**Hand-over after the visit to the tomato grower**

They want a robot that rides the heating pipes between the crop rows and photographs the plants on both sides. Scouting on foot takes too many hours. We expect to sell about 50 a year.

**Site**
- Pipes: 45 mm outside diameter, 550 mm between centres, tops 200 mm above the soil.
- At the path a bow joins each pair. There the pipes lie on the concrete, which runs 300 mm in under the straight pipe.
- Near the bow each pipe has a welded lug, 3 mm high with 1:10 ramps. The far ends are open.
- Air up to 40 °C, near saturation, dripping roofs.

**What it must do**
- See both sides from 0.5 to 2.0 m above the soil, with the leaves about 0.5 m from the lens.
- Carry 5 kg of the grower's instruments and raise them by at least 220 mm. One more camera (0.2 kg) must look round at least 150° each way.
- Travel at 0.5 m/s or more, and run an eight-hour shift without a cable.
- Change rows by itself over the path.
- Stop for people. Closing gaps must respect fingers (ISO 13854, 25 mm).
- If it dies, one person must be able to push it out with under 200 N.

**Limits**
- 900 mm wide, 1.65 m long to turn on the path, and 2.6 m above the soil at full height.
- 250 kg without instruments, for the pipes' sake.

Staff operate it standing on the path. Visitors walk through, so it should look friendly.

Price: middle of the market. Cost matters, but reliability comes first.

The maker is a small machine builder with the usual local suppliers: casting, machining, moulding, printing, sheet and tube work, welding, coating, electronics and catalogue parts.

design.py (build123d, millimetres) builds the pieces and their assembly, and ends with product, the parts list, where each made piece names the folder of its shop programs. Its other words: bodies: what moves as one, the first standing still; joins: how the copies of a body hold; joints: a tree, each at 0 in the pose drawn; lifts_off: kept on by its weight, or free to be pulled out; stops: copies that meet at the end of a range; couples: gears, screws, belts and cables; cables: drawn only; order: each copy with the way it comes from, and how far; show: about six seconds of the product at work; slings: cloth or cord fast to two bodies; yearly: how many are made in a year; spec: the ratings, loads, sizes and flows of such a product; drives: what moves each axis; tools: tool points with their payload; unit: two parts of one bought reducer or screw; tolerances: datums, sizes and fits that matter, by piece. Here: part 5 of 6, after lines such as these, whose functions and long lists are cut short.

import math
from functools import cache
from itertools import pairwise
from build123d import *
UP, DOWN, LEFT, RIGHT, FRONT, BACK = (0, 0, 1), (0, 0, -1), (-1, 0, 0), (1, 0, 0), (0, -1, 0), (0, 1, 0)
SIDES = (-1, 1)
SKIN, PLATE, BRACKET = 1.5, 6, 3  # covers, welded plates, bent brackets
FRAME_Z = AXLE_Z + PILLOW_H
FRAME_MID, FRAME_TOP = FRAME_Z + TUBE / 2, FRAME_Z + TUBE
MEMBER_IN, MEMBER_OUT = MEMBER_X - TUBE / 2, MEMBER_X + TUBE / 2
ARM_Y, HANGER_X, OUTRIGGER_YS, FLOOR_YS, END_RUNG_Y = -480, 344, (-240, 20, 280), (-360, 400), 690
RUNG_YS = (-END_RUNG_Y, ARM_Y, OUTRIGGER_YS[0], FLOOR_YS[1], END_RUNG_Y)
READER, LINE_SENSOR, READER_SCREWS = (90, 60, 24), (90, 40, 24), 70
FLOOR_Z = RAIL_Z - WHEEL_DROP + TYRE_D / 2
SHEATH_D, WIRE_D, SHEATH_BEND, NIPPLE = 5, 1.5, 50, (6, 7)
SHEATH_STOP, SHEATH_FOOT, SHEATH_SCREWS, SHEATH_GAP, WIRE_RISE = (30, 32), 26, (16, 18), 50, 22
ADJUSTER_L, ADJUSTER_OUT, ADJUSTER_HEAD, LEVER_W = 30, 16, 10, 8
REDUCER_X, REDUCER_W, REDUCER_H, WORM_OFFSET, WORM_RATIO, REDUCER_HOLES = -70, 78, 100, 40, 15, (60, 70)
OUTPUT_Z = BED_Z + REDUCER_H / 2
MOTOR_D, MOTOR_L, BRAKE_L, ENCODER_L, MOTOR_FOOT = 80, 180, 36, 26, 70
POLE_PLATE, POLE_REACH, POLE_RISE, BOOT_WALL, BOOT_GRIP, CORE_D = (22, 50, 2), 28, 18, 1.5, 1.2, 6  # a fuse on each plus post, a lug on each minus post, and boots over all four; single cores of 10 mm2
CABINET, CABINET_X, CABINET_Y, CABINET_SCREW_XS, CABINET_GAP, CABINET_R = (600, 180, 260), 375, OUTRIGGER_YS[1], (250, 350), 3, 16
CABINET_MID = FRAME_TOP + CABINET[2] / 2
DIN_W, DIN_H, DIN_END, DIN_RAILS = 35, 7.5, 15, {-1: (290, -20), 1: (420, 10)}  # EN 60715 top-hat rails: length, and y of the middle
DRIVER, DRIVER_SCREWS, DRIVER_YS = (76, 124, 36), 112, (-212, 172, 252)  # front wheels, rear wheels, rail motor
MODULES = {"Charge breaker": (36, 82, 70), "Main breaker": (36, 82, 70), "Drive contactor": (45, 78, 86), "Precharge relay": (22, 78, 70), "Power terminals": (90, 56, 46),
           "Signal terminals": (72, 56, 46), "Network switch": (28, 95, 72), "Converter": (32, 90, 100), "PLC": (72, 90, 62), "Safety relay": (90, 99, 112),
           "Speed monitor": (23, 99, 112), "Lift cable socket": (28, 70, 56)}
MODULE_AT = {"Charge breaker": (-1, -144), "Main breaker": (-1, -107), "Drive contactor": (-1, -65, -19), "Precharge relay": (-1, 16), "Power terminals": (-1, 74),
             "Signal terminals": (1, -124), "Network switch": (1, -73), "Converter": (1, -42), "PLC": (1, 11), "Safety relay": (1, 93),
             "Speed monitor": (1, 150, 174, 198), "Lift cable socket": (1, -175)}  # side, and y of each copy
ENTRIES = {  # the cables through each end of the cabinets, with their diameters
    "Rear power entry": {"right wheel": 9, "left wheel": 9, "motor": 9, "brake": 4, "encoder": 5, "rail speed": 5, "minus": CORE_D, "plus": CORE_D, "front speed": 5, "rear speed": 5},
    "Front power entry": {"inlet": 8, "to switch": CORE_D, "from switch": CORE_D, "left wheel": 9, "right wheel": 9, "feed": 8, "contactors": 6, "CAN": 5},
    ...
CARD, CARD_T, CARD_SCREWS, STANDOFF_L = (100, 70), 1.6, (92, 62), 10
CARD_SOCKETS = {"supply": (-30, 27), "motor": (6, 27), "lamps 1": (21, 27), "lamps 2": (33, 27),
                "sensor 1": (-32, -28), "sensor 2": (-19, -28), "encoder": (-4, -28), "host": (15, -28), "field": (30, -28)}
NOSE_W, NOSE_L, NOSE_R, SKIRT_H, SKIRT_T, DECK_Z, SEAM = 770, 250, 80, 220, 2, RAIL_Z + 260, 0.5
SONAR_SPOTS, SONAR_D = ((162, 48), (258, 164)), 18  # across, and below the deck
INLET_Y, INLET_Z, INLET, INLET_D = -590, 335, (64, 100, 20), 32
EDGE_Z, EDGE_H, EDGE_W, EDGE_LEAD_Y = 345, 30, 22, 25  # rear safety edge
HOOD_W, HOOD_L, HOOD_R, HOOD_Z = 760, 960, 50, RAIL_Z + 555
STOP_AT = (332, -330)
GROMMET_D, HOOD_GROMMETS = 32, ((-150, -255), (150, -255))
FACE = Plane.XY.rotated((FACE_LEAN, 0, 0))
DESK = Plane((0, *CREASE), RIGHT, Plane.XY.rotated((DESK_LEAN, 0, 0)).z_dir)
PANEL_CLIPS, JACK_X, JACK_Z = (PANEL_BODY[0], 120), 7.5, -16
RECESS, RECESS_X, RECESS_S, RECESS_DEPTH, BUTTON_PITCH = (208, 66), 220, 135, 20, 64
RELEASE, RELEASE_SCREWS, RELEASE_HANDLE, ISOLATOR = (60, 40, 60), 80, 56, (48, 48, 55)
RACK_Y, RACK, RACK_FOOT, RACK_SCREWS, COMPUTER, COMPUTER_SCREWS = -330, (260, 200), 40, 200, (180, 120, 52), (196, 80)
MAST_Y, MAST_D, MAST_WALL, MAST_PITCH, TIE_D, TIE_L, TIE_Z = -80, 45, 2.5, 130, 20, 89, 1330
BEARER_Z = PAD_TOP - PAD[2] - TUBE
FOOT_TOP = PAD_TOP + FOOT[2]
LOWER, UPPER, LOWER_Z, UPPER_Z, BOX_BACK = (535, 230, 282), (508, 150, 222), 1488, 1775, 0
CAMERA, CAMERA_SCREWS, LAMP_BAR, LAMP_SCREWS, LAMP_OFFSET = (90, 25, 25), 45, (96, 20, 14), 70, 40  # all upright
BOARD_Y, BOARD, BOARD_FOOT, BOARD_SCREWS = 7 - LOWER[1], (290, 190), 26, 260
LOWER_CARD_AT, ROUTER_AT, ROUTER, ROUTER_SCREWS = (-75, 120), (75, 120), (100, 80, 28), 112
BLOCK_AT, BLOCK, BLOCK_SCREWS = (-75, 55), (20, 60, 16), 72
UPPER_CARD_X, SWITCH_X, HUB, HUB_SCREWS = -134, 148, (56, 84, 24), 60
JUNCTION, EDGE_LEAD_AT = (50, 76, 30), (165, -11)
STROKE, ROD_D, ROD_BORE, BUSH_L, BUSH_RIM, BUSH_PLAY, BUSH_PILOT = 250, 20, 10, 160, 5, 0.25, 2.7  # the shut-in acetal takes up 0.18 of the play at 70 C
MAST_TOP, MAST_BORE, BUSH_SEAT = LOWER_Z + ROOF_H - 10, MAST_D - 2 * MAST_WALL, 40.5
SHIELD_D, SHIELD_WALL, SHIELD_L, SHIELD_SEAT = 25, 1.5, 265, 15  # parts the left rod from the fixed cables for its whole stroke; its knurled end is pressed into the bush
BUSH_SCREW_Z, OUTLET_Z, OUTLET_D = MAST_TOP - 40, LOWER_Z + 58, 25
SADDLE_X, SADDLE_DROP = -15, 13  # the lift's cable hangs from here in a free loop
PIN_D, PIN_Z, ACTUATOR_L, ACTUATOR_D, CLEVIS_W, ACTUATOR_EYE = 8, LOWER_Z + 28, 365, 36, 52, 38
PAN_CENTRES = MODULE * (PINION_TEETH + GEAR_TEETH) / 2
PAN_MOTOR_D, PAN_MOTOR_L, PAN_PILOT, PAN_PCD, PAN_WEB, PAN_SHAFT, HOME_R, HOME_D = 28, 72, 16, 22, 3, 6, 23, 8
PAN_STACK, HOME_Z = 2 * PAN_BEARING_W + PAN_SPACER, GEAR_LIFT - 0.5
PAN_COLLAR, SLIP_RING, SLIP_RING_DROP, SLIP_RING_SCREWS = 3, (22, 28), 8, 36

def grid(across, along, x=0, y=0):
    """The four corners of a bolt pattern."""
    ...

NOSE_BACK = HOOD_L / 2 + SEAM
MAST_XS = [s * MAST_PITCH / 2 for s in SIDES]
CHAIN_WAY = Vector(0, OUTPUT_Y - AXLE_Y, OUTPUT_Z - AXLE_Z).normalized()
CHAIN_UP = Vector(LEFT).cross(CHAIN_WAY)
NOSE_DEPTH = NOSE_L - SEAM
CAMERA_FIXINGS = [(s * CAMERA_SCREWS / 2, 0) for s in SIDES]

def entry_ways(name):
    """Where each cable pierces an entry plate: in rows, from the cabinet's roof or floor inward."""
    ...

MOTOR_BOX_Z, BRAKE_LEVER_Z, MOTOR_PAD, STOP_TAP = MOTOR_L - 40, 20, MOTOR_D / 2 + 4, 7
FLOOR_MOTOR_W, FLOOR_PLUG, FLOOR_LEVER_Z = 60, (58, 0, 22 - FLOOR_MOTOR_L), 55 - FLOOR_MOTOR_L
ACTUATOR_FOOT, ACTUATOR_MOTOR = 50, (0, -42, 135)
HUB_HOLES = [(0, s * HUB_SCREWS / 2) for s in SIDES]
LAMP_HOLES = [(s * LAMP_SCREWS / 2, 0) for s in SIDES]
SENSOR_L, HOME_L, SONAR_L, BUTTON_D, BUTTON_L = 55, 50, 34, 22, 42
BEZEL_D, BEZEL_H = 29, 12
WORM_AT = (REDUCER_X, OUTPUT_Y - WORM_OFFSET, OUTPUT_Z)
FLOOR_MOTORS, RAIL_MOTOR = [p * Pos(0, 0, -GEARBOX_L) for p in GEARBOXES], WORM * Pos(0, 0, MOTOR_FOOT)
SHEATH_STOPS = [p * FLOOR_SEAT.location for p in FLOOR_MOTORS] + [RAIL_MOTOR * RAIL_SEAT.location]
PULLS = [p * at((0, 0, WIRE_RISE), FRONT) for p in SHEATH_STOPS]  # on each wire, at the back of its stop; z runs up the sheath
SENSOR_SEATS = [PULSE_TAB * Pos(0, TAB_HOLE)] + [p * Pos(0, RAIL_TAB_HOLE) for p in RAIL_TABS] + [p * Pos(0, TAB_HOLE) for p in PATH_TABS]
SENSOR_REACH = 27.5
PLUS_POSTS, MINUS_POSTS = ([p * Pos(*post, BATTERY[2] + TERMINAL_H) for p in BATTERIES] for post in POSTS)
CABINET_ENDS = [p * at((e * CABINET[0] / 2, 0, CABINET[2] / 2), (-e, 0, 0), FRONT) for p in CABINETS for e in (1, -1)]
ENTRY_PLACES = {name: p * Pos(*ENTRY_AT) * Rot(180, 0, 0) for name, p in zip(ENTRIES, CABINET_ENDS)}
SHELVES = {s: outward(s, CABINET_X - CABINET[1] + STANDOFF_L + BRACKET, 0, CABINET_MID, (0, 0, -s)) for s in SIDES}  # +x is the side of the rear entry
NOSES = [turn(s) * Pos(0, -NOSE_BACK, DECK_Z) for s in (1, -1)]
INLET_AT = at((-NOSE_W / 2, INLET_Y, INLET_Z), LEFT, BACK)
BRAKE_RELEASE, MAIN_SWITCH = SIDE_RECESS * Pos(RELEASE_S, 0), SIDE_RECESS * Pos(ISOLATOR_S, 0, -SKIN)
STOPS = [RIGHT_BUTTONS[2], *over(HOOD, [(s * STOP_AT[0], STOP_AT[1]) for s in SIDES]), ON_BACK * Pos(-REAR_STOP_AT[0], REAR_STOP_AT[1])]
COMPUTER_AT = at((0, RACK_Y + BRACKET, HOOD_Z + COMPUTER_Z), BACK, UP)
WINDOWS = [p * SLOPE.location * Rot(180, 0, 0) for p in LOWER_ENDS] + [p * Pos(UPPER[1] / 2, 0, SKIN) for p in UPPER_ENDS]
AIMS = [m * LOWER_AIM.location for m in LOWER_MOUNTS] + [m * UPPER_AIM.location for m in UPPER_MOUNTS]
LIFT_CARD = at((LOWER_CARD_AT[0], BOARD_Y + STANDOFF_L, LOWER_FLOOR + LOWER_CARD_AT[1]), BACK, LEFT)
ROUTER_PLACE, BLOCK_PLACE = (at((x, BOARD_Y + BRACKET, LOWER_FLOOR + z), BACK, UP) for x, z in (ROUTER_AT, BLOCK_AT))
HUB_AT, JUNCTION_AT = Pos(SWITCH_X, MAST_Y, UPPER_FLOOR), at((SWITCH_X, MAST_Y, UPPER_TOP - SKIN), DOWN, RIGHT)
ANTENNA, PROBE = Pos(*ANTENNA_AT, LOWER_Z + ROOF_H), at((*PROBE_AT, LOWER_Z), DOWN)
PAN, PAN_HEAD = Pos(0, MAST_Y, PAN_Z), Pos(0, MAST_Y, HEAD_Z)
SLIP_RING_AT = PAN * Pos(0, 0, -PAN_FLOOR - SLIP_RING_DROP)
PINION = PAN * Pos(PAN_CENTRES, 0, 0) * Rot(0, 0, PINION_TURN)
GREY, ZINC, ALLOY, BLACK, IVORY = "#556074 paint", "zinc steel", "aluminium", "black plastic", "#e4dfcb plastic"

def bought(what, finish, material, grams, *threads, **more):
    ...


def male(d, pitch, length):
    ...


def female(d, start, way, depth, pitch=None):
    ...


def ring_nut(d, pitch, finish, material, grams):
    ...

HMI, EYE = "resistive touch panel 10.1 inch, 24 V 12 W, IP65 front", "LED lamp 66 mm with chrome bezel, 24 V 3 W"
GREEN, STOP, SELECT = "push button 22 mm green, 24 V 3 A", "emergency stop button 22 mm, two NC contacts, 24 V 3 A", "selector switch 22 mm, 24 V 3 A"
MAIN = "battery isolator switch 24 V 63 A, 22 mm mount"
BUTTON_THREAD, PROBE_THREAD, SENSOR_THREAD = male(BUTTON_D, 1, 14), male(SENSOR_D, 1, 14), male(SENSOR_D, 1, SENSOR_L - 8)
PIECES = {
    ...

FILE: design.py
    "DIN rail": bought("top-hat rail EN 60715 35 x 7.5, 290 long", ZINC, "steel", 102),
    "Long DIN rail": bought("top-hat rail EN 60715 35 x 7.5, 420 long", ZINC, "steel", 148),
    "Main breaker": bought("two-pole DC circuit breaker 40 A", "white plastic", "plastic", 240),
    "Charge breaker": bought("two-pole DC circuit breaker 20 A", "white plastic", "plastic", 240),
    "Drive contactor": bought("DC contactor 24 V 40 A with mirror contact and coil diode", "#d8d8d4 plastic", "plastic", 420),
    "Precharge relay": bought("precharge relay 24 V with 10 ohm resistor, on for one second", "#d8d8d4 plastic", "plastic", 110),
    "Power terminals": bought("fused terminal blocks 24 V 41 A", "#8d9194 plastic", "plastic", 250),
    "Signal terminals": bought("fused terminal blocks 24 V 10 A", "#8d9194 plastic", "plastic", 190),
    "Box terminals": bought("terminal block, six ways, 24 V 10 A", "#8d9194 plastic", "plastic", 35),
    "Network switch": bought("Ethernet switch, 5 ports, 24 V 3 W", "#33363b paint", "aluminium", 220),
    "Converter": bought("DC converter 24 V to 12 V 100 W", ALLOY, "aluminium", 420),
    "PLC": bought("PLC 24 V 5 W with transistor outputs, CAN and two RS-485 ports", "#4c5560 plastic", "plastic", 360),
    "Safety relay": bought("configurable two-channel safety relay 24 V 4 W, with input module, two 8k2 edge inputs, pulse input, muting and contactor feedback", "yellow plastic", "plastic", 560),
    "Speed monitor": bought("safe speed and position monitor for two incremental encoders, 24 V 3 W, module of the safety relay", "yellow plastic", "plastic", 130),
    "Lift cable socket": bought("DIN-rail terminal module for a hybrid cable, with RJ45 Ethernet socket and 24 V 4 A terminals", "#8d9194 plastic", "plastic", 70),
    "Floor motor driver": bought("two-axis brushless motor driver 24 V 2 x 15 A, CAN, brake outputs, encoder loop-through", "black paint", "aluminium", 420),
    "Rail motor driver": bought("DC motor driver 24 V 25 A, CAN, encoder input with loop-through, brake output", "black paint", "aluminium", 420),
    "Computer": bought("fanless computer 12 V 35 W", "#3a3d42 paint", "aluminium", 1600),
    "Router": bought("wireless router with two PoE ports, 24 V 6 W", "#3a3d42 paint", "aluminium", 260),
    "Camera switch": bought("Ethernet switch 24 V 2 W with three PoE ports", "#3a3d42 paint", "aluminium", 130, *[female(4, (x, y, 0), UP, 8) for x, y in HUB_HOLES]),
    "Junction box": bought("junction box for a hybrid cable, with gland, Ethernet socket and 24 V 4 A terminals", "#8d9194 plastic", "plastic", 70, *[female(4, (x, y, 0), UP, 8) for x, y in HUB_HOLES]),
    "Stereo camera": bought("stereo depth camera 1280 x 720, 87 x 58 degrees, PoE 3 W", ALLOY, "aluminium", 75, *[female(3, (x, y, 0), UP, 6) for x, y in CAMERA_FIXINGS]),
    "Lamp bar": bought("LED lamp bar 24 V 3 W", "white plastic", "aluminium", 45, *[female(3, (x, y, 0), UP, 6) for x, y in LAMP_HOLES]),
    "Head camera": bought("board camera 34 x 34 with sealed lens, PoE 2 W", BLACK, "plastic", 9),
    "Tag reader": bought("RFID tag reader 24 V 2 W, IP67", BLACK, "plastic", 130),
    "Line sensor": bought("optical sensor for a floor line at 100 to 130 mm, 24 V 2 W, RS-485, IP67", BLACK, "plastic", 90),

    "Pulse sensor": bought("inductive sensor M12, 4 mm range, 24 V", "chrome", "brass", 28, SENSOR_THREAD),
    "Rail sensor": bought("photoelectric sensor M12, 24 V", "chrome", "brass", 28, SENSOR_THREAD),
    "Path sensor": bought("photoelectric sensor M12 with background suppression at 170 mm, two antivalent outputs, 24 V", "chrome", "brass", 28, SENSOR_THREAD),
    "Home sensor": bought("inductive home sensor M8, 2 mm range, 24 V", "chrome", "brass", 10, male(HOME_D, 1, HOME_L - 8)),
    "Ultrasonic sensor": bought("ultrasonic range sensor M18, 24 V, RS-485 and break output", "#4a5365 plastic", "plastic", 14, male(SONAR_D, 1, 14)),
    "Antenna": bought("dome antenna 2.4 and 5 GHz, M12 stud", "#23252a plastic", "plastic", 45, PROBE_THREAD),
    "Climate probe": bought("temperature, humidity and CO2 probe M12, 24 V, RS-485", BLACK, "plastic", 8, PROBE_THREAD),
    "Charging inlet": bought("two-pole charging inlet 24 V 16 A with cap and interlock contact", "#1c1e21 plastic", "plastic", 160, male(INLET_D, 1.5, 14)),
    "Safety edge": bought("pressure-sensitive safety edge 22 x 30, 24 V, with 8k2 end resistor", "black rubber", "rubber EPDM", 620),
    "Lift edge": bought("pressure-sensitive safety edge 15 x 8, made up as a frame, 24 V, with 8k2 end resistor", "black rubber", "rubber EPDM", 120),
    "Ultrasonic sensor nut": ring_nut(SONAR_D, 1, BLACK, "plastic", 1.2), "Ring nut": ring_nut(BUTTON_D, 1, BLACK, "plastic", 2), "Inlet nut": ring_nut(INLET_D, 1.5, BLACK, "plastic", 3),
    "Eye lamp": bought(EYE, "stainless steel", "aluminium", 90, BUTTON_THREAD), "Eye lens": bought(EYE, "chrome", "PC", 25),
    "Touch panel": bought(HMI, "#c9cad2 plastic", "plastic", 1000), "Panel overlay": bought(HMI, "#aeafba plastic", "plastic", 20), "Panel screen": bought(HMI, "#eceefa plastic", "PET", 45),
    "Panel lamp": bought(HMI, "#4a4d55 plastic", "PC", 0.1),
    "Panel clamp": bought("panel mounting clamp", ZINC, "steel", 6, female(4, (JACK_X, 0, JACK_Z - 2), UP, 4)),
    "Green button": bought(GREEN, BLACK, "plastic", 32, BUTTON_THREAD), "Green cap": bought(GREEN, "#2fa382 plastic", "plastic", 3),
    "Metal button": bought("stainless push button 22 mm, 24 V 3 A", "stainless steel", "stainless steel", 50, BUTTON_THREAD),
    "Selector switch": bought(SELECT, "stainless steel", "plastic", 34, BUTTON_THREAD), "Selector knob": bought(SELECT, BLACK, "plastic", 4),
    "Main switch": bought(MAIN, BLACK, "plastic", 150, {**male(BUTTON_D, 1, 0), "from": [0, 0, BEZEL_H]}), "Main switch knob": bought(MAIN, "#c42434 plastic", "plastic", 5),
    "Main switch nut": ring_nut(BUTTON_D, 1, BLACK, "plastic", 2),
    "Emergency stop button": bought(STOP, BLACK, "plastic", 36, BUTTON_THREAD), "Stop mushroom": bought(STOP, "#c42434 plastic", "plastic", 18),
}


def some(name, *numbers):
    """Copies by number: one, or from the first to the last."""
    return [f"{name}-{k}" for k in range(numbers[0], numbers[-1] + 1)]


def one(names, k=1):
    return [f"{name}-{k}" for name in names.split(", ")]


def put(names, way=UP, travel=60):
    return {"put": names, "from": list(way), "travel": travel}


def lead(names, *moves):
    return {"put": names, "path": [list(move) for move in moves]}


def group(name, *steps):
    return {"group": name, "steps": list(steps)}


def way_of(place):
    return Plane(place).z_dir


def fitted(name, nut_name, place, travel=60):
    """A panel part goes in from the front, its nut on from behind."""
    return [put(name, way_of(place), travel), put(nut_name, -way_of(place), travel)]


ENDS = ((1, LEFT), (2, RIGHT))
CORNERS = (*ENDS, (3, LEFT), (4, RIGHT))
FACE_IN, DESK_OUT = -FACE.z_dir, DESK.z_dir
PAN_BEARING = "Pan bearing outer ring, Pan bearing inner ring"
MOUNTS = some("Lower camera mount", 1, 2) + some("Upper camera mount", 1, 2)
AXLE_SCREW = "Axle screw with thread lock"


def roller_bearing(k):
    return one("Roller bearing outer ring, Roller bearing inner ring", k)


def camera_group(k):
    out = way_of(AIMS[k - 1])
    return group(f"camera {k}", put([MOUNTS[k - 1]]), put(some("Plate nut", 2 * k + 19, 2 * k + 20), UP, 10),
                 put(some("Stereo camera", k) + some("Lamp bar", 2 * k - 1, 2 * k), out), put(some("Camera screw", 6 * k - 5, 6 * k), -out, 20), put(some("Lens collar", k), out))


def sheath_steps(k):
    out, up_sheath = way_of(SHEATH_STOPS[k - 1]), way_of(PULLS[k - 1])
    return [put(some("Sheath stop", k), out, 20), put(some("Sheath stop screw with thread lock", 2 * k - 1, 2 * k), out, 20), put(some("Adjuster nut", 2 * k - 1), up_sheath, 20),
            put(some("Cable adjuster", k), up_sheath, 40), put(some("Adjuster nut", 2 * k), -up_sheath, 15), put(some("Wire nipple", k), out, 20)]


def cabinet_group(k, out, entries):
    ends = [(n, -way_of(CABINET_ENDS[n - 1])) for n in (2 * k - 1, 2 * k)]
    return group(f"cabinet {k}", put(some("Cabinet shell", k)), put(some("Door nut", 8 * k + 19, 8 * k + 26), -Vector(out), 10), put(some("Plate standoff", 4 * k - 3, 4 * k), -Vector(out), 20),
                 *[step for (n, way), entry in zip(ends, one(entries)) for step in (put(some("Cabinet end", n), way), put([entry], way))])


RAIL_STEPS = [put(some("Sleeper", 1, 3)), put(some("Rail chair", 1, 6)), put(some("Rail pipe", 1, 2)), put(one("Rail bow"), FRONT), put(some("Rail lug", 1, 2)),
              put(some("Rail stop", 1, 2)), put(some("Pipe plug", 1, 2), BACK, 20)]

FRAME_STEPS = [
    *[group(f"deck stand {k}", put(some("Deck stand", k)), put(some("Stand nut", k - 1, k), DOWN, 10)) for k in (2, 4)],
    group("frame", put(some("Long member", 1, 2)), put(some("Bearing sleeve", 1, 4) + some("Motor sleeve", 1, 4)), put(some("Rung", 1, 5)),
          put(one("Cable duct")), put(some("Hanger arm", 1, 2) + some("Wheel arm", 1, 4) + some("Outrigger", 1, 6)),
          put(some("Outrigger cap", 1, 6) + some("Axle hanger", 1, 2) + some("Wheel carrier", 1, 4), DOWN, 160), put(one("Sensor tab"), DOWN), put(some("Rail tab", 1, 2) + some("Sensor tab", 2, 3)),
          put(one("Deck stand") + one("Deck stand", 3)), *[put([f"@deck stand {k}"]) for k in (2, 4)], put(some("Mast post", 1, 4)), put(some("Mast bearer", 1, 2)), put(one("Mast pad")),
          put(some("Rivet nut", 1, 18), UP, 20), put(some("Rivet nut", 19, 24), DOWN, 20), *[put(some("Bearer plug", 2 * k - 1, 2 * k), way, 20) for k, way in ENDS],
          *[put(some("Member plug", k) + some("Member plug", k + 2), way, 20) for k, way in ((1, FRONT), (2, BACK))]),
    *[group(f"idle roller {k}", put(some("Idle roller", k)), put(roller_bearing(2 * k - 1), -Vector(way)), put(some("Bearing spacer", k), way, 140), put(roller_bearing(2 * k), way),
            *([put(some("Target screw", 1, 4), RIGHT, 20)] if k == 1 else [])) for k, way in ENDS],
    group("idle axle", put(one("Idle axle")), *[put([f"@idle roller {k}"], way, 160) for k, way in ENDS], *[put(some("Axle collar", k), way) for k, way in ENDS]),
    *[group(f"drive roller {k}", put(some("Drive roller", k)), put(some("Hub insert", 4 * k - 3, 4 * k), way), put(some("Roller hub", k), way, 90), put(some("Hub screw", 4 * k - 3, 4 * k), way, 50)) for k, way in ENDS],
    group("drive axle", put(one("Drive axle")), put(one("Sprocket key"), CHAIN_UP), put(one("Axle sprocket"), LEFT, 340), put(some("Sprocket set screw with thread lock", 1), CHAIN_WAY, 20),
          *[put(one("Bearing housing, Bearing insert", k), way, 180) for k, way in ENDS], put(some("Insert set screw with thread lock", 1, 2), DOWN, 20), put(some("Hub key", 1, 2), CHAIN_UP),
          *[step for k, way in ENDS for step in (put([f"@drive roller {k}"], way, 140), put(some("End washer", k + 2), way), put(some(AXLE_SCREW, k + 2), way))]),
    group("rail drive", put(one("Motor plate")), put(one("Reducer case, Reducer output, Armature and worm, Rail motor, Motor brake, Motor encoder")),
          put(some("Reducer screw with thread lock", 1, 4), DOWN, 30), put(one("Motor sprocket"), RIGHT), put(some("Sprocket set screw with thread lock", 2), -CHAIN_WAY, 20), *sheath_steps(5)),
    *[group(f"floor drive {k}", put(one("Floor gearbox, Floor gearbox shaft, Floor motor", k)), *sheath_steps(k)) for k, _ in CORNERS],
    *[group(f"floor wheel {k}", put(some("Wheel centre", k)), put(some("Tyre", k), way)) for k, way in CORNERS],
    cabinet_group(1, LEFT, "Rear power entry, Front power entry"), cabinet_group(2, RIGHT, "Front control entry, Rear control entry"),
    group("tray", put(one("Battery tray")), put(some("Tray pad", 1, 4), UP, 140)),
    group("strap", put(one("Battery strap")), put(one("Strap pad"), DOWN)),
    group("power plate", put(one("Power plate")), put(some("Plate nut", 1, 8), RIGHT, 10), put(one("DIN rail, Rail motor driver") + some("Floor motor driver", 1, 2), LEFT), put(some("Switchgear screw", 1, 8), LEFT),
          put(one("Charge breaker, Main breaker, Precharge relay, Power terminals") + some("Drive contactor", 1, 2), LEFT)),
    group("control plate", put(one("Control plate")), put(some("Plate nut", 9, 10), LEFT, 10), put(one("Long DIN rail"), RIGHT), put(some("Switchgear screw", 9, 10), RIGHT),
          put(one("Lift cable socket, Signal terminals, Network switch, Converter, PLC, Safety relay") + some("Speed monitor", 1, 3), RIGHT)),
    group("front deck", put(one("Nose deck")), put(some("Deck bar", 1, 2), DOWN)),
    *[group(f"nose {k}", put([skirt]), put([deck]), put(some("Ultrasonic sensor", 4 * k - 3, 4 * k), way), put(some("Ultrasonic sensor nut", 4 * k - 3, 4 * k), -Vector(way)), *more)
      for k, skirt, deck, way, more in ((1, "Front skirt-1", "@front deck", FRONT, [put(one("Skirt plug"), FRONT), *fitted(one("Charging inlet"), one("Inlet nut"), INLET_AT)]),
                                        (2, "Rear skirt-1", "Nose deck-2", BACK, [put(one("Safety edge"), BACK, 280)]))],
]

BODY_STEPS = [
    group("side recess", put(one("Side recess floor")), put(some("Lid nut", 22, 23), LEFT, 10), put(some("Recess wall", 3), RIGHT)),
    *[group(f"console side {k}", put([side]), put(some("Console nut", 2 * k - 1, 2 * k), UP, 10), put(some("Console nut", 2 * k + 3, 2 * k + 4), FRONT, 10), *more)
      for k, side, more in ((1, "Left console side-1", []), (2, "Right console side-1", [put(["@side recess"], LEFT)]))],
    *[group(f"hood side {k}", put(some("Hood side", k)), put(some("Lid nut", 4 * k + 20, 4 * k + 23), -Vector(way), 10)) for k, way in ENDS],
    group("console", put(one("Console shell")), put(some("Door nut", 1, 12), FRONT, 10),
          *[put([name], way, 400) for k, way in ENDS for name in one("Recess wall, Recess floor, Eye ring, Eye floor", k)],
          *[put([f"@console side {k}"], way) for k, way in ENDS], *[lead(one(name), FACE_IN * 20, (0, 400, -150)) for name in ("Face tape", "Face plate")],
          *[put(one("Eye lamp, Eye lens", k), FACE.z_dir) for k in (1, 2)], put(some("Ring nut", 1, 2), FACE_IN, 30),
          put(one("Touch panel, Panel overlay, Panel screen, Panel lamp"), DESK_OUT), put(some("Panel clamp", 1, 2), LEFT, 15), put(some("Panel clamp", 3, 4), RIGHT, 15),
          put(some("Jack screw", 1, 4), -DESK_OUT, 25),
          *[put(names, DESK_OUT, 80) for names in (one("Green button, Green cap"), one("Green button, Green cap", 2), some("Metal button", 1, 2),
                                                   one("Selector switch, Selector knob"), one("Emergency stop button, Stop mushroom"))],
          put(some("Ring nut", 3, 8), -DESK_OUT, 45),
          put(one("Main switch, Main switch knob"), LEFT), put(one("Main switch nut"), RIGHT), put(one("Brake release, Release handle"), RIGHT, 100), put(some("Lid screw", 22, 23), RIGHT)),
    group("computer", put(one("Computer plate")), put(some("Rack nut", 1, 2), UP, 10), put(some("Plate nut", 11, 14), FRONT, 10),
          put(one("Computer"), BACK), put(some("Switchgear screw", 11, 14), BACK)),
    group("body", put(one("Hood")), put(some("Lid nut", 1, 14), DOWN, 10), put(some("Lid nut", 15, 21), FRONT, 10), *[put([f"@hood side {k}"], way) for k, way in ENDS], put(some("Hood grommet", 1, 4)),
          *fitted(one("Emergency stop button, Stop mushroom", 4), some("Ring nut", 11), STOPS[3]),
          *[put(one("Emergency stop button, Stop mushroom", k)) for k in (2, 3)], put(some("Ring nut", 9, 10), DOWN), put(["@computer"]), put(some("Rack screw", 1, 2), DOWN),
          put(["@console"], UP, 520), put(some("Console screw with thread lock", 1, 4), DOWN), put(some("Console screw with thread lock", 5, 8), BACK),
          put(one("Door gasket"), BACK), put(some("Gasket spacer", 15, 26), BACK), put(one("Console door"), BACK), put(some("Door screw", 1, 12), BACK)),
    group("guide bush", put(one("Guide bush")), put(one("Rod sleeve"), DOWN)),
    group("mast", put(one("Mast foot")), put(some("Mast tube", 1, 2)), put(one("Mast tie"), UP, 460), put(one("Mast shelf"), UP, 300), put(some("Lift lug", 1, 2), UP, 300),
          put(["@guide bush"], UP, 440), put(one("Floating bush")), put(some("Bush screw", 1, 2) + one("Mast grommet, Mast plug"), BACK), put(one("Lift actuator, Actuator rod"), UP, 300),
          put(some("Clevis pin", 1), BACK, 70), put(some("Pin clip", 1), LEFT, 25)),
    camera_group(1), camera_group(2),
    group("router", put(one("Router plate")), put(some("Plate nut", 15, 16), UP, 10), put(some("Plate nut", 17, 20), FRONT, 10),
          put(some("Standoff", 1, 4), FRONT, 20), put(one("Control card"), BACK, 30), put(some("Card screw", 1, 4), BACK, 20),
          put(one("Router, Box terminals"), BACK), put(some("Router screw with thread lock", 1, 4), BACK)),
    group("lower roof", put(one("Lower roof")), put(some("Door nut", 13, 20), FRONT, 10)),
    group("lower box", put(one("Lower shell")), put(some("Shelf nut", 1, 4), UP, 10), put(["@lower roof"], BACK, 240), *[put(some("Lower end", k), way) for k, way in ENDS],
          *[lead(some(name, k), way_of(WINDOWS[k - 1]) * 40, (0, 240, 0)) for k in (1, 2) for name in ("Window tape", "Window")],
          put(some("Rod grommet", 1, 2)), put(one("Lift bellows") + some("Bellows flange", 1, 2)), put(some("Bellows screw with thread lock", 1, 2), DOWN, 20),
          *fitted(one("Antenna"), some("Sensor nut", 11), ANTENNA, 30), *fitted(one("Climate probe"), some("Sensor nut", 12), PROBE, 30),
          lead(["@router"], (0, 0, 30), (0, 260, 0)), *[lead([f"@camera {k}"], Vector(way) * -20 + Vector(0, 0, 25), (0, 200, 0)) for k, way in ENDS], put(some("Box screw with thread lock", 1, 6), DOWN)),
]

LIFT_STEPS = [
    camera_group(3), camera_group(4),
    group("spindle", put(one("Pan spindle")), put(one("Pan gear"), DOWN), put(one("Gear set screw with thread lock"), RIGHT, 30), put(one("Gear stop pin"), UP, 20)),
    group("pan drive", put(one("Pan base")), put(one(PAN_BEARING)), put(one("Pan spacer")), put(one(PAN_BEARING, 2)), put(one("Pan motor, Pan motor shaft"), DOWN),
          put(some("Pan motor screw with thread lock", 1, 2)), put(["@spindle"]), put(one("Pan collar"), DOWN, 20), put(one("Circlip"), DOWN, 20), put(one("Base stop pin"), BACK, 30),
          put(one("Pan pinion")), put(one("Pinion set screw with thread lock"), Plane(PINION).x_dir, 40), put(one("Home sensor"), DOWN), put(one("Home sensor nut"), DOWN),
          put(some("Slip ring spacer", 1, 2), DOWN), put(one("Slip ring, Slip ring rotor"), DOWN), put(some("Slip ring screw with thread lock", 1, 2), DOWN)),
    group("yoke", put(one("Lift yoke")), put(some("Lift cheek", 1, 2)), put(some("Cheek screw with thread lock", 1, 4), UP, 110)),
    group("camera head", put(one("Camera head")), put(one("Lens gasket"), BACK), put(one("Head camera"), BACK), put(some("Module screw", 1, 4), BACK)),
    group("head cover", put(one("Head cover")), put(one("Head gasket"), FRONT)),
    group("upper box", put(one("Upper shell")), put(some("Door nut", 21, 26), FRONT, 10), put(some("Standoff", 5, 8), DOWN, 20), *[put(some("Upper end", k), way) for k, way in ENDS],
          *[lead(some(name, k + 2), Vector(way) * -40, (0, 180, 0)) for k, way in ENDS for name in ("Window tape", "Window")],
          put(one("Lift edge"), DOWN),
          *[lead([f"@camera {k + 2}"], (0, 0, 19.5), Vector(way) * -20, (0, 180, 0)) for k, way in ENDS], lead(one("Camera switch"), (0, 0, 30), (0, 180, 0)), put(some("Box screw with thread lock", 7, 12), DOWN),
          lead(some("Control card", 2), (0, 0, 30), (0, 180, 0)), put(some("Card screw", 5, 8), UP, 20),
          lead(["@pan drive"], (0, 0, -50), (0, 180, 0)), lead(one("Junction box"), (0, 0, -30), (0, 180, 0)), put(some("Roof washer", 1, 6)), put(some("Roof screw with thread lock", 1, 6)), lead(["@yoke"], (0, 0, 19), (0, 180, 0)),
          put(some("Guide rod", 1, 2), DOWN), put(some("Rod nut", 1, 2), UP, 30), put(one("V-ring seal")), put(["@camera head"]), put(one("Head screw"), BACK),
          put(["@head cover"], BACK), put(some("Head cover screw", 1, 4), BACK)),
]

ROBOT_STEPS = [group(
    "robot", put(["@frame"]), put(one("Pulse sensor"), RIGHT), put(some("Sensor nut", 1), LEFT), put(some("Sensor nut", 2), RIGHT),
    put(some("Rail sensor", 1, 2) + some("Path sensor", 1, 2)), *[put(some("Sensor nut", k), DOWN if k % 2 else UP) for k in range(3, 11)], put(one("Cable saddle"), DOWN, 20),
    put(["@nose 1"], FRONT, 280), put(some("Deck washer", 1, 4), DOWN, 240), put(some("Cover screw with thread lock", 1, 4), DOWN, 240),
    put(["@idle axle"], DOWN, 160), *[step for k, way in ENDS for step in (lead(some("End washer", k), Vector(way) * 10, (0, 0, -60)), put(some(AXLE_SCREW, k), way))],
    put(["@drive axle"], DOWN, 160), put(some("Bearing bolt", 1, 4), DOWN, 100), put(some("Bearing washer", 1, 4)), put(some("Bearing nut", 1, 4)),
    put(["@rail drive"], UP, 200), put(some("Motor plate washer", 1, 4)), put(some("Motor plate bolt", 1, 4), UP, 80), put(some("Motor plate nut", 1, 4), DOWN),
    *[step for k, way in CORNERS for step in (
        lead([f"@floor drive {k}"], Vector(way) * -50, (0, 0, -140)), put(some("Gearbox screw with thread lock", 4 * k - 3, 4 * k), way),
        put([f"@floor wheel {k}"], way, 100), put(some("End washer", k + 4), way), put(some(AXLE_SCREW, k + 4), way))],
    {"put": one("Chain"), "in_place": "opened"}, lead(one("Chain guard"), (0, 0, 130), (0, 320, 0)), put(some("Guard screw with thread lock", 1, 2)),
    put(one("Guard tray"), -CHAIN_WAY, 200), put(some("Guard tray screw", 1, 2), RIGHT, 20),
    put(["@tray"], UP, 260), put(some("Tray screw with thread lock", 1, 4)), put(one("Tag reader") + some("Line sensor", 1, 2), DOWN), put(some("Reader screw", 1, 6), DOWN),
    *[put([f"@cabinet {k}"], way, 220) for k, way in ENDS], *[lead(some("Plate screw with thread lock", 6 * k - 5, 6 * k), (0, 0, 40), Vector(way) * 160) for k, way in ENDS],
    put(["@power plate"], LEFT, 200), put(["@control plate"], RIGHT, 200),
    *[put(some("Standoff screw", 4 * k - 3, 4 * k), way) for k, way in ENDS],
    put(["@nose 2"], BACK, 280), put(some("Cover screw with thread lock", 5, 8)), put(["@body"], UP, 600), put(some("Wheel cover", 1, 4), DOWN, 150),
    *[put(some("Cover screw with thread lock", 3 * k + 6, 3 * k + 8) + some("Lid screw", 4 * k + 20, 4 * k + 23), way) for k, way in ENDS],
    put(one("Mast gasket")), put(["@mast"]), put(some("Mast washer", 1, 4)), put(some("Mast screw with thread lock", 1, 4)), put(["@lower box"], UP, 420), put(some("Shelf screw with thread lock", 1, 4), DOWN),
    put(["@upper box"], UP, 460), put(some("Pin spacer", 1, 2), LEFT, 40), put(some("Clevis pin", 2), BACK, 80), put(some("Pin clip", 2), LEFT, 40),
    put(some("Bellows screw with thread lock", 3, 4), UP, 25),
    *[put(names, BACK) for names in (one("Lower gasket, Upper gasket"), some("Gasket spacer", 27, 40), one("Lower cover, Upper cover"), some("Door screw", 13, 26))],
    lead(one("Rear panel"), (0, 20, 0), (0, 0, 300)), put(some("Lid screw", 15, 21), BACK, 20),
    *[put(names, way) for k, way in ENDS for names in (some("Cabinet gasket", k), some("Gasket spacer", 8 * k + 33, 8 * k + 40), some("Cabinet cover", k), some("Door screw", 8 * k + 19, 8 * k + 26))],
    put(some("Battery", 1), UP, 560), put(some("Battery", 2), UP, 560), put(["@strap"], UP, 450), put(some("Strap screw with thread lock", 1, 2), UP, 450),
    put(some("Pole fuse", 1, 2) + some("Pole lug", 1, 2)), put(some("Pole screw", 1, 4)), put(some("Pole boot", 1, 4)),
    put(one("Lid gasket")), put(some("Gasket spacer", 1, 14)), put(one("Battery lid")), put(some("Lid screw", 1, 14))), put(["@robot"], UP, 100)]


def copies_in(steps):
    return [name for step in steps for name in (copies_in(step["steps"]) if "group" in step else step["put"]) if name[0] != "@"]


FLOOR_WHEELS = ("left floor wheel", "right floor wheel", "left rear floor wheel", "right rear floor wheel")
MOVING = {
    "drive axle": one("Drive axle, Sprocket key, Axle sprocket, Sprocket set screw with thread lock") + some("Hub screw", 1, 8) + some("Hub insert", 1, 8) + some("End washer", 3, 4) + some(AXLE_SCREW, 3, 4)
    + [c for k in (1, 2) for c in one("Hub key, Bearing insert, Insert set screw with thread lock, Drive roller, Roller hub", k)],
    "reducer output": one("Reducer output, Motor sprocket") + some("Sprocket set screw with thread lock", 2),
    "armature": one("Armature and worm"),
    "left idle roller": some("Idle roller", 1) + some("Roller bearing outer ring", 1, 2) + some("Target screw", 1, 4),
    "right idle roller": some("Idle roller", 2) + some("Roller bearing outer ring", 3, 4),
    **{name: one("Floor gearbox shaft, Wheel centre, Tyre", k) + one(f"End washer, {AXLE_SCREW}", k + 4) for k, name in enumerate(FLOOR_WHEELS, 1)},
    "pan pinion": one("Pan motor shaft, Pan pinion, Pinion set screw with thread lock"),
    "pan head": one("Pan spindle, Pan spacer, Pan collar, Pan gear, Gear set screw with thread lock, Gear stop pin, Circlip, Slip ring rotor, V-ring seal, Camera head, Head screw, Head camera, Head cover, Head gasket, Lens gasket")
    + some("Pan bearing inner ring", 1, 2) + some("Module screw", 1, 4) + some("Head cover screw", 1, 4),
}
TURNING = [name for names in MOVING.values() for name in names]
LIFTED = ([name for name in copies_in(LIFT_STEPS) if name not in TURNING] + one("Actuator rod, Upper gasket, Upper cover") + one("Clevis pin, Pin clip, Bellows flange", 2)
          + some("Pin spacer", 1, 2) + some("Bellows screw with thread lock", 3, 4) + some("Gasket spacer", 35, 40) + some("Door screw", 21, 26))
CHASSIS = [name for name in copies_in(FRAME_STEPS + BODY_STEPS + ROBOT_STEPS) if name not in TURNING + LIFTED]


def joined(names, host, how):
    return [[name, host, how] for name in names]


JOINS = [
    # MAG welds on rail, frame and mast, dressed flush at the sleeves, with the hangers held on a dummy axle; TIG on the covers and boxes, ground flush
    # The pan bearings are bonded with retaining compound, the slip ring's rotor with silicone; the rod nuts get thread lock. Rivet nuts are drawn without their rim and bulge
    *[join for k in (1, 2) for join in (
        *joined(some("Rail chair", 3 * k - 2, 3 * k) + one("Rail lug, Rail stop", k) + one("Rail bow"), f"Rail pipe-{k}", "weld"), [f"Pipe plug-{k}", f"Rail pipe-{k}", "press"],
        *[[f"Rail chair-{3 * k - 3 + n}", f"Sleeper-{n}", "weld"] for n in (1, 2, 3)],
        *joined(some("Rung", 1, 5) + one("Cable duct") + one("Hanger arm, Wheel arm", k) + some("Wheel arm", k + 2) + some("Outrigger", 3 * k - 2, 3 * k) + some("Mast post", 2 * k - 1, 2 * k)
                + [c for name in ("Deck stand", "Bearing sleeve", "Motor sleeve") for c in some(name, 2 * k - 1, 2 * k)], f"Long member-{k}", "weld"),
        *joined(some("Rivet nut", 3 * k - 2, 3 * k), f"Long member-{k}", "crimp"), *[[f"Rivet nut-{first + k}", f"Rung-{n}", "crimp"] for first, n in ((18, 3), (20, 1), (22, 5))],
        *[[f"Rivet nut-{6 * k + 3 * row + n}", f"Outrigger-{3 * k - 3 + n}", "crimp"] for row in (0, 1) for n in (1, 2, 3)],
        *joined(some("Member plug", 2 * k - 1, 2 * k), f"Long member-{k}", "press"), *joined(some("Bearer plug", k) + some("Bearer plug", k + 2), f"Mast bearer-{k}", "press"),
        [f"Axle hanger-{k}", f"Hanger arm-{k}", "weld"], [f"Rail tab-{k}", "Long member-1", "weld"], *joined(some("Cabinet end", 2 * k - 1, 2 * k), f"Cabinet shell-{k}", "weld"),
        *joined(some("Mast post", k) + some("Mast post", k + 2) + one("Mast pad"), f"Mast bearer-{k}", "weld"),
        [f"Hood side-{k}", "Hood-1", "weld"], *joined(one("Lower shell, Lower roof"), f"Lower end-{k}", "weld"), [f"Upper end-{k}", "Upper shell-1", "weld"],
        *joined(one("Recess wall, Eye ring", k), "Console shell-1", "weld"), [f"Recess floor-{k}", f"Recess wall-{k}", "weld"], [f"Eye floor-{k}", f"Eye ring-{k}", "weld"],
        *joined(one("Mast foot, Mast tie, Mast shelf"), f"Mast tube-{k}", "weld"), [f"Lift lug-{k}", "Mast shelf-1", "weld"],
        *joined(some("Roller bearing outer ring", 2 * k - 1, 2 * k), f"Idle roller-{k}", "press"), [f"Roller hub-{k}", f"Drive roller-{k}", "press"],
        [f"Cabinet gasket-{k}", f"Cabinet shell-{k}", "glue"], [f"Eye lens-{k}", f"Eye lamp-{k}", "glue"],
        [f"Pan bearing outer ring-{k}", "Pan base-1", "glue"], *joined(some("Hub insert", 4 * k - 3, 4 * k), f"Drive roller-{k}", "press"),
        *joined(some("Door nut", 8 * k + 19, 8 * k + 26) + some("Plate standoff", 4 * k - 3, 4 * k), f"Cabinet shell-{k}", "press"),
        *joined(one("Lower end, Window", k), f"Window tape-{k}", "glue"), *joined(some("Upper end", k) + some("Window", k + 2), f"Window tape-{k + 2}", "glue"),
        [f"Sensor tab-{k + 1}", "Long member-2", "weld"], [f"Deck bar-{k}", "Nose deck-1", "weld"], *joined(some("Lid nut", 4 * k + 20, 4 * k + 23), f"Hood side-{k}", "press"),
        [f"Pole boot-{k}", f"Pole fuse-{k}", "press"], [f"Pole boot-{k + 2}", f"Pole lug-{k}", "press"], [f"Bellows flange-{k}", "Lift bellows-1", "glue"],
        [f"Rod grommet-{k}", "Lower roof-1", "snap"], [f"Pin clip-{k}", f"Clevis pin-{k}", "snap"])],
    *[join for k, entry in enumerate(ENTRIES, 1) for join in ([f"Wheel carrier-{k}", f"Wheel arm-{k}", "weld"], [f"Tyre-{k}", f"Wheel centre-{k}", "glue"],
                                                              [f"Lens collar-{k}", f"Stereo camera-{k}", "glue"], [f"{entry}-1", f"Cabinet end-{k}", "snap"])],
    *[[f"Outrigger cap-{n}", f"Outrigger-{n}", "weld"] for n in range(1, 7)],
    ["Sensor tab-1", "Long member-1", "weld"], ["Lower roof-1", "Lower shell-1", "weld"], ["Nose deck-1", "Front skirt-1", "weld"], ["Nose deck-2", "Rear skirt-1", "weld"],
    *joined(one("Left console side, Right console side"), "Console shell-1", "weld"), *joined(one("Right console side, Side recess floor"), "Recess wall-3", "weld"),
    # Clinched nuts and standoffs
    *joined(some("Lid nut", 1, 21), "Hood-1", "press"), *joined(some("Lid nut", 22, 23), "Side recess floor-1", "press"), *joined(some("Door nut", 1, 12), "Console shell-1", "press"),
    *joined(some("Console nut", 1, 2) + some("Console nut", 5, 6), "Left console side-1", "press"), *joined(some("Console nut", 3, 4) + some("Console nut", 7, 8), "Right console side-1", "press"),
    *joined(some("Door nut", 13, 20), "Lower roof-1", "press"), *joined(some("Shelf nut", 1, 4), "Lower shell-1", "press"), *joined(some("Door nut", 21, 26) + some("Standoff", 5, 8), "Upper shell-1", "press"),
    *joined(some("Standoff", 1, 4), "Router plate-1", "press"),
    *[[f"Stand nut-{n}", f"Deck stand-{n + n % 2}", "press"] for n in range(1, 5)], *joined(some("Plate nut", 15, 20), "Router plate-1", "press"),
    *joined(some("Plate nut", 1, 8), "Power plate-1", "press"), *joined(some("Plate nut", 9, 10), "Control plate-1", "press"),
    *joined(some("Plate nut", 11, 14) + some("Rack nut", 1, 2), "Computer plate-1", "press"),
    *[join for k, mount in enumerate(MOUNTS, 1) for join in joined(some("Plate nut", 2 * k + 19, 2 * k + 20), mount, "press")],
    # Self-adhesive foam and rubber
    *joined(one("Face tape, Door gasket"), "Console shell-1", "glue"), ["Face plate-1", "Face tape-1", "glue"], *joined(one("Lid gasket, Mast gasket"), "Hood-1", "glue"), ["Safety edge-1", "Rear skirt-1", "glue"],
    ["Strap pad-1", "Battery strap-1", "glue"], *joined(some("Tray pad", 1, 4), "Battery tray-1", "glue"),
    ["Lower gasket-1", "Lower roof-1", "glue"], *joined(one("Upper gasket, Lift edge"), "Upper shell-1", "glue"), ["Cable saddle-1", "Mast bearer-1", "glue"],
    ["Head gasket-1", "Head cover-1", "glue"], ["Lens gasket-1", "Camera head-1", "glue"],
    *joined(some("Hood grommet", 1, 4), "Hood-1", "snap"), ["Mast grommet-1", "Mast tube-1", "snap"], ["Mast plug-1", "Mast tube-2", "snap"], ["Skirt plug-1", "Front skirt-1", "snap"],
    ["Rod sleeve-1", "Guide bush-1", "press"], ["Gear stop pin-1", "Pan gear-1", "press"], ["Base stop pin-1", "Pan base-1", "press"],
    ["Circlip-1", "Pan spindle-1", "snap"], ["V-ring seal-1", "Pan spindle-1", "press"], ["Slip ring rotor-1", "Pan spindle-1", "glue"],
    *joined(some("Panel clamp", 1, 4), "Touch panel-1", "clamp"), *joined(one("Panel overlay, Panel screen, Panel lamp"), "Touch panel-1", "glue"),
    *[join for name, (side, *ys) in MODULE_AT.items() for join in joined(some(name, 1, len(ys)), "DIN rail-1" if side < 0 else "Long DIN rail-1", "snap")],
]


def hinge(name, on, point, axis, **more):
    return {"name": name, "type": "hinge", "on": on, "moves": name, "at": list(point), "axis": list(axis), **more}


# ---------------------------------------------------------------- the harness

RED_WIRE, BLACK_WIRE, POWER_LEAD, SIGNAL_LEAD, DATA_LEAD, STOP_LEAD = "red plastic", "black rubber", "#2a2c30 plastic", "grey plastic", "blue plastic", "yellow plastic"
PLUG_H, WAY_PITCH = 9, 9
LOW_LANE, LANE, HIGH_LANE = 385, 490, 640  # heights of the runs: over the frame, over the batteries, under the hood
ROOF_LANE, SPEED_LANE = FRAME_TOP + CABINET[2] + 5, (52, 440)  # on a cabinet's roof; across behind the batteries: from the cabinets' ends, and its height
SHEATH_X, PLUG_CLEAR = 230, 32  # where the sheaths rise from the floor motors; room for a cable to turn into its plug
NEAR, FAR, ASIDE, OUT_Y = BOARD_Y + 42, BOARD_Y + 54, MAST_PITCH / 2 + MAST_D, MAST_Y + 56  # runs in the lower box


def to(**moved):
    return moved


def stations(d, corners, body="chassis", bend=None):
    """A cable's points along a line of corners, each rounded to bend or to a little over three diameters; to(...) is the last corner, moved."""
    line = []
    for c in corners:
        line.append(Vector(*(c.get(k, v) for k, v in zip("xyz", line[-1]))) if isinstance(c, dict) else Vector(c))
    ways = [(b - a).normalized() for a, b in pairwise(line)]
    points = [(line[0], ways[0])]
    for corner, (before, after) in zip(line[1:], pairwise(ways)):
        swing = math.radians(before.get_angle(after))
        back = max((bend or 3.3 * d) * math.tan(swing / 2), 2)
        points += [(corner - before * back, before), (corner + after * back, after)] if swing > 0.002 else []
    return [[body, [round(v, 1) for v in p], [round(v, 3) for v in way]] for p, way in [*points, (line[-1], ways[-1])]]


def cable(d, finish, *corners, body="chassis", bend=None):
    return {"d": d, "finish": finish, "through": stations(d, corners, body, bend)}


def level(z, *spots):
    return [Vector(*tuple(spot)[:2], z) for spot in spots]


def hop(d, finish, start, z, *spots, body="chassis"):
    """Straight up or down from start to the level z, along it, and on to the last spot."""
    return cable(d, finish, start, *level(z, start, *spots), spots[-1], body=body)


def spot_on(place, x, y, z):
    return (place * Pos(x, y, z)).position


def behind(place, depth, lead, x=0, y=0):
    """The way out of the back of a panel part."""
    return [spot_on(place, x, y, -depth), spot_on(place, x, y, -depth - lead)]


def terminal(name, row, way, k=0):
    """Row 1 of a module is on the side of the cabinet's rear entry, row -1 on that of its front entry."""
    (side, *ys), (width, length, height) = MODULE_AT[name], MODULES[name]
    return spot_on(SHELVES[side], row * length / 2, ys[k] + WAY_PITCH * (way - (width // WAY_PITCH + 1) / 2), DIN_H + 0.35 * height)


def driver_plug(k, row, y):
    return spot_on(SHELVES[-1], row * (DRIVER[1] - 26) / 2, DRIVER_YS[k] + y, 22)


def link(d, finish, a, b, lane):
    """Between two terminals of one row, at lane from the middle of the cabinet."""
    return hop(d, finish, a, CABINET_MID + math.copysign(lane, a.Z - CABINET_MID), b)


def way_out(entry, label, start, lead):
    """From a terminal, along above or below the switchgear, through an entry plate, and on by lead."""
    inside, outside = (spot_on(ENTRY_PLACES[entry], *entry_ways(entry)[label], z) for z in (-24, lead))
    return [start, Vector(start.X, start.Y, inside.Z), inside, outside]


def leaving(entry, label, finish, start, lead, *corners):
    return cable(ENTRIES[entry][label], finish, *way_out(entry, label, start, lead), *corners)


def across(label, finish, start, lead, end):
    """From the power cabinet through the duct to the control cabinet."""
    back = way_out(FRONT_CONTROL, label, end, lead)[::-1]
    return leaving(FRONT_POWER, label, finish, start, lead, to(x=back[0].X), *back)


def socket(card, name):
    return spot_on(card, *CARD_SOCKETS[name], CARD_T + PLUG_H)


def pole(post):
    return spot_on(post, 0, POLE_REACH, POLE_PLATE[2] + POLE_RISE)


def to_main_switch(label, way, aside):
    """Up from the power cabinet, across under the hood, and through its grommet."""
    end = spot_on(MAIN_SWITCH, aside, -ISOLATOR[1] / 2, SKIN - RELEASE[2] / 2)
    return leaving(FRONT_POWER, label, RED_WIRE, terminal(POWER, -1, way), 28, to(z=HOOD_Z - 40 - aside), to(x=end.X, y=end.Y), end)


def to_monitor(k, label):
    """A driver's encoder signals, behind the batteries to their speed monitor."""
    back = way_out(REAR_CONTROL, label, terminal(MONITOR, 1, 1, k), SPEED_LANE[0])[::-1]
    return leaving(REAR_POWER, label, STOP_LEAD, driver_plug(k, 1, 27 if k else 0), SPEED_LANE[0], to(z=SPEED_LANE[1] + 7 * k), to(x=back[0].X), *back)


def to_console(label, finish, start, lead, z, k, way, top, *corners):
    """Up from the control cabinet, and through one of the four ways in a hood grommet."""
    x, y = grid(11, 11, *HOOD_GROMMETS[k])[way]
    return leaving(FRONT_CONTROL, label, finish, start, lead, to(z=z), to(x=x, y=y), to(z=top), *corners)


def sonar_links(nose):
    tail, lane = SONAR_L - NOSE_DEPTH, SONAR_L - NOSE_DEPTH + 28
    (near, high), (far, low) = SONAR_SPOTS
    lines = [[(s * far, tail, -low), (s * far, lane, -low), (s * far, lane, -high), (s * (near + 5), lane, -high), (s * (near + 5), tail, -high)] for s in SIDES]
    lines.append([(5 - near, tail, -high), (5 - near, lane, -high), (near - 5, lane, -high), (near - 5, tail, -high)])
    return [cable(4, SIGNAL_LEAD, *(spot_on(nose, *p) for p in line)) for line in lines]


def button_link(a, b):
    return cable(3, SIGNAL_LEAD, *behind(a, BUTTON_L, 22, 0, -5), *behind(b, BUTTON_L, 22, 0, 5)[::-1])


def lamp_link(aim, body):
    return cable(3, POWER_LEAD, *behind(aim, 0, 14, 4.5, LAMP_OFFSET), *behind(aim, 0, 14, 4.5, -LAMP_OFFSET)[::-1], body=body)


def to_aim(d, finish, start, lane, aim, aside):
    """From the router plate to a camera or its front lamp in the lower box."""
    end, lead = behind(aim, 0, 45, -2 if aside else 0, aside)
    return cable(d, finish, start, (start.X, lane, start.Z), (start.X, lane, lead.Z), (lead.X, lane, lead.Z), lead, end)


def to_upper_aim(d, finish, start, aim, aside, *corners):
    end, lead = behind(aim, 0, 26, -2 if aside else 0, aside)
    return cable(d, finish, start, to(z=end.Z), *corners, lead, end, body="upper box")


def lift_cable(start, end):
    """Hangs from its saddle in a free loop in the body, and rises with the right rod, which it runs through."""
    d = ENTRIES[FRONT_CONTROL]["lift"]
    fixed = [*way_out(FRONT_CONTROL, "lift", start, 70), to(z=BEARER_Z - SADDLE_DROP), to(x=SADDLE_X), to(y=MAST_Y), to(z=LANE + STROKE / 4)]
    moving = [(MAST_XS[1], MAST_Y, LANE - STROKE / 4), to(z=UPPER_Z + 110), to(x=end.X), end]
    return {"d": d, "finish": POWER_LEAD, "through": stations(d, fixed) + stations(d, moving, "upper box")}


def up_the_mast(label, finish, start, lead, k, *corners):
    """Up the left mast tube, behind the rod's sleeve, and out into the lower box."""
    x, gap = MAST_XS[0] + 5.5 * k, MAST_Y + (MAST_BORE + SHIELD_D) / 4 - abs(k)
    return leaving(FRONT_CONTROL, label, finish, start, lead, to(z=HIGH_LANE - 20), to(x=x), to(y=MAST_Y), to(z=FOOT_TOP + 50), to(y=gap, z=FOOT_TOP + 250), to(z=OUTLET_Z + 6), *corners)


def block_way(k):
    return spot_on(BLOCK_PLACE, 0, 9 * (k - 3.5), BLOCK[2])


def router_port(x, z):
    return spot_on(ROUTER_PLACE, z, x, ROUTER[2])


def switch_port(x, y):
    return spot_on(HUB_AT, x, y, HUB[2])


def junction_way(x, y):
    return spot_on(JUNCTION_AT, x, -y, JUNCTION[2])


def release_way(across, along):
    """One of six ways in the underside of the brake release."""
    return spot_on(BRAKE_RELEASE, 3.5 * along, -RELEASE[1] / 2, 7 * across - RELEASE[2] / 2)

def bowden(k, start, *corners):
    """The sheath from the brake release to its adjuster, and the bare wire from there to the nipple behind the lever."""
    seat = spot_on(PULLS[k], 0, 0, ADJUSTER_OUT + 2)
    return [cable(SHEATH_D, BLACK_WIRE, start, *corners, seat, bend=SHEATH_BEND), cable(WIRE_D, "stainless steel", seat, spot_on(PULLS[k], 0, 0, -SHEATH_GAP - LEVER_W / 2 - NIPPLE[1]))]


def bridge(d, finish, start, lane, *spots):
    """Out from the router plate to the plane y = lane, along it, and back in."""
    return cable(d, finish, start, *[(p[0], lane, p[-1]) for p in map(tuple, (start, *spots))], spots[-1])


BREAKER, CHARGE, CONTACTOR, PRECHARGE = "Main breaker", "Charge breaker", "Drive contactor", "Precharge relay"
POWER, SIGNAL, RELAY, NETWORK, MONITOR, LIFT_SOCKET = "Power terminals", "Signal terminals", "Safety relay", "Network switch", "Speed monitor", "Lift cable socket"
REAR_POWER, FRONT_POWER, FRONT_CONTROL, REAR_CONTROL = ENTRIES
MOTOR_Y, MOTOR_Z = WORM_AT[1], OUTPUT_Z + MOTOR_FOOT
FLOOR_PLUGS = [spot_on(p, *FLOOR_PLUG) for p in FLOOR_MOTORS]
FRONT_PULL_Y, REAR_PULL_Y, RAIL_PULL = PULLS[0].position.Y, PULLS[2].position.Y, PULLS[4].position
INLET_TAIL, INTERLOCK_TAIL = spot_on(INLET_AT, 0, -INLET_D / 2 + 1, -13.5), spot_on(INLET_AT, -8, -12.7, -15.5)
STOP_TAILS = [[spot_on(p, 0, s * 5, -BUTTON_L) for s in SIDES] for p in STOPS[1:]]
SONAR_TAIL, SONAR_X, SONAR_Z = NOSE_BACK + NOSE_DEPTH - SONAR_L, SONAR_SPOTS[0][0], DECK_Z - SONAR_SPOTS[0][1] + 5
PULSE_TAIL, *TAILS = (spot_on(p, 0, 0, SENSOR_REACH - SENSOR_L) for p in SENSOR_SEATS)
RAIL_TAILS, PATH_TAILS = TAILS[:2], TAILS[2:]
COMPUTER_PORTS = [spot_on(COMPUTER_AT, -COMPUTER[1] / 2, s * 60, COMPUTER[2] / 2) for s in SIDES]
EDGE_TAIL = spot_on(NOSES[1], -NOSE_W / 2, -EDGE_LEAD_Y, EDGE_Z - DECK_Z)
READER_TAIL = Vector(0, RUNG_YS[2] + READER[1] / 2, FRAME_Z - 15)
LINE_TAILS = [Vector(0, e * (END_RUNG_Y - LINE_SENSOR[1] / 2), FRAME_Z - 15) for e in SIDES]
LIFT_MOTOR, LIMIT_PLUG = Vector(0, MAST_Y, PIN_Z) + Vector(ACTUATOR_MOTOR), socket(LIFT_CARD, "sensor 1")
PAN_MOTOR_TAIL, HOME_TAIL = spot_on(PAN, PAN_CENTRES, 0, -PAN_WEB - PAN_MOTOR_L), spot_on(PAN, -HOME_R, 0, HOME_Z - HOME_L)
SLIP_RING_TAIL = spot_on(SLIP_RING_AT, 0, SLIP_RING[0] / 2, 6 - SLIP_RING[1])
INSIDE = MEMBER_IN - 40
UPPER_TIER = Vector(LEFT) * 14  # second tier of terminals in the power cabinet, in front of the heavy cores

POWER_CABLES = [
    hop(CORE_D, RED_WIRE, pole(MINUS_POSTS[0]), LANE + 5, pole(PLUS_POSTS[1])),
    *[leaving(REAR_POWER, label, finish, terminal(BREAKER, 1, way), lead, to(x=x), to(y=end.Y), to(x=end.X), end)
      for label, finish, way, lead, x, end in (("plus", RED_WIRE, 1, 30, 10 - MEMBER_OUT, pole(PLUS_POSTS[0])), ("minus", BLACK_WIRE, 4, 52, -MEMBER_IN, pole(MINUS_POSTS[1])))],
    link(6, RED_WIRE, terminal(BREAKER, -1, 1), terminal(POWER, -1, 1), 70), link(6, BLACK_WIRE, terminal(BREAKER, -1, 4), terminal(POWER, -1, 5), 63),
    to_main_switch("to switch", 2, -4), to_main_switch("from switch", 8, 4),
    leaving(FRONT_POWER, "inlet", POWER_LEAD, terminal(CHARGE, -1, 2), 25, to(x=INLET_TAIL.X + 15, y=ARM_Y + 20, z=LOW_LANE + 15), to(x=INLET_TAIL.X, y=INLET_TAIL.Y), INLET_TAIL),
    link(8, POWER_LEAD, terminal(CHARGE, 1, 2), terminal(POWER, 1, 2), 70),
    link(6, RED_WIRE, terminal(POWER, -1, 3), terminal(CONTACTOR, -1, 2), 77), link(6, RED_WIRE, terminal(CONTACTOR, 1, 3), terminal(CONTACTOR, 1, 3, 1), 62),
    link(6, RED_WIRE, terminal(CONTACTOR, -1, 4, 1), terminal(POWER, -1, 6), 84),
    *[link(4, RED_WIRE, terminal(CONTACTOR, row, 2, 1), terminal(PRECHARGE, row, 2), 55) for row in SIDES],
    link(8, POWER_LEAD, terminal(POWER, -1, 7), driver_plug(0, -1, 27), 92),
    link(8, POWER_LEAD, terminal(POWER, 1, 7), driver_plug(1, 1, -27), 78), link(9, POWER_LEAD, terminal(POWER, 1, 6), driver_plug(2, 1, -27), 88),
    across("feed", POWER_LEAD, terminal(POWER, -1, 4), 55, terminal(SIGNAL, -1, 8)),
    *[leaving(REAR_POWER, label, finish, driver_plug(2, 1, y), MOTOR_Y - CABINET_Y - CABINET[0] / 2, *rise, (REDUCER_X - r, MOTOR_Y, MOTOR_Z + z)) for label, finish, y, r, z, rise in (
        ("motor", POWER_LEAD, -10, MOTOR_D / 2 + 22, MOTOR_BOX_Z, [to(x=-MEMBER_OUT - 20), to(x=10 - MEMBER_IN - 20, z=MOTOR_Z + MOTOR_BOX_Z)]),
        ("brake", POWER_LEAD, 3, 37, MOTOR_L + BRAKE_L / 2, [to(z=MOTOR_Z + MOTOR_L + BRAKE_L / 2)]),
        ("encoder", SIGNAL_LEAD, 13, 25, MOTOR_L + BRAKE_L + ENCODER_L / 2, [to(z=MOTOR_Z + MOTOR_L + BRAKE_L + ENCODER_L / 2)]))],
    *[leaving(FRONT_POWER, label, POWER_LEAD, driver_plug(0, -1, y), lead, to(x=plug.X), to(y=plug.Y - PLUG_CLEAR), to(z=FLOOR_Z), plug)
      for label, y, lead, plug in (("left wheel", 14, 92, FLOOR_PLUGS[0]), ("right wheel", 1, 80, FLOOR_PLUGS[1]))],
    *[leaving(REAR_POWER, label, POWER_LEAD, driver_plug(1, 1, y), 70, to(z=LOW_LANE + 15), to(y=plug.Y + clear), to(z=FLOOR_Z), to(x=plug.X), plug)
      for label, y, plug, clear in (("left wheel", 0, FLOOR_PLUGS[2], PLUG_CLEAR), ("right wheel", 14, FLOOR_PLUGS[3], PLUG_CLEAR + 12))],
]

BRAKE_CABLES = [
    *bowden(0, release_way(-1, -1), to(z=HIGH_LANE + 25), to(x=-SHEATH_X, y=FRONT_PULL_Y), to(z=FLOOR_Z)),
    *bowden(1, release_way(1, -1), to(z=ROOF_LANE), to(x=SHEATH_X, y=FRONT_PULL_Y, z=LOW_LANE + 60), to(z=FLOOR_Z)),
    *bowden(2, release_way(0, -1), to(z=ROOF_LANE), to(x=-SHEATH_X), to(y=REAR_PULL_Y), to(z=FLOOR_Z)),
    *bowden(3, release_way(0, 1), to(z=ROOF_LANE), to(x=SHEATH_X, y=REAR_PULL_Y), to(z=FLOOR_Z)),
    *bowden(4, release_way(-1, 1), to(z=ROOF_LANE), to(y=RAIL_PULL.Y), to(x=INSIDE - 20, z=LANE + 40), to(x=RAIL_PULL.X)),
]

CONTROL_CABLES = [
    *[link(4, POWER_LEAD, terminal(SIGNAL, 1, way), end, 88 - 6 * way) for way, end in enumerate((terminal(RELAY, 1, 1), terminal("PLC", 1, 1), terminal("Converter", 1, 1), terminal(NETWORK, 1, 1)), 1)],
    link(5, DATA_LEAD, terminal("PLC", 1, 3), terminal(NETWORK, 1, 3), 66), link(4, SIGNAL_LEAD, terminal(RELAY, 1, 2), terminal("PLC", 1, 7), 66),
    link(4, SIGNAL_LEAD, terminal("PLC", 1, 4), terminal(SIGNAL, 1, 6), 76), link(4, STOP_LEAD, terminal(RELAY, 1, 3), terminal(SIGNAL, 1, 5), 90),
    link(6, POWER_LEAD, terminal(LIFT_SOCKET, 1, 3), terminal(SIGNAL, 1, 7), 98), link(5, DATA_LEAD, terminal(LIFT_SOCKET, 1, 1), terminal(NETWORK, 1, 2), 106),
    across("CAN", DATA_LEAD, driver_plug(0, -1, -12), 29, terminal("PLC", -1, 1)),
    link(5, DATA_LEAD, driver_plug(0, 1, 27), driver_plug(1, 1, -14), 100), link(5, DATA_LEAD, driver_plug(1, -1, 14), driver_plug(2, -1, -14), 68),
    # The stop circuit
    across("contactors", STOP_LEAD, terminal(CONTACTOR, -1, 1), 42, terminal(RELAY, -1, 1)), link(4, STOP_LEAD, terminal(CONTACTOR, -1, 4), terminal(CONTACTOR, -1, 3, 1), 55),
    link(4, STOP_LEAD, terminal(CONTACTOR, -1, 5) + UPPER_TIER, terminal(PRECHARGE, -1, 1) + UPPER_TIER, 55),
    leaving(FRONT_CONTROL, "stop out", STOP_LEAD, terminal(RELAY, -1, 2), 45, to(z=HIGH_LANE), to(x=STOP_AT[0], z=HIGH_LANE + 40), STOP_TAILS[1][1]),
    hop(5, STOP_LEAD, STOP_TAILS[1][0], HIGH_LANE + 42, STOP_TAILS[0][0]),
    cable(5, STOP_LEAD, STOP_TAILS[0][1], *level(HIGH_LANE + 50, STOP_TAILS[0][1], grid(11, 11, *HOOD_GROMMETS[0])[0]), to(z=985), to(x=RECESS_X - 5), *behind(STOPS[0], BUTTON_L, 30, -5)[::-1]),
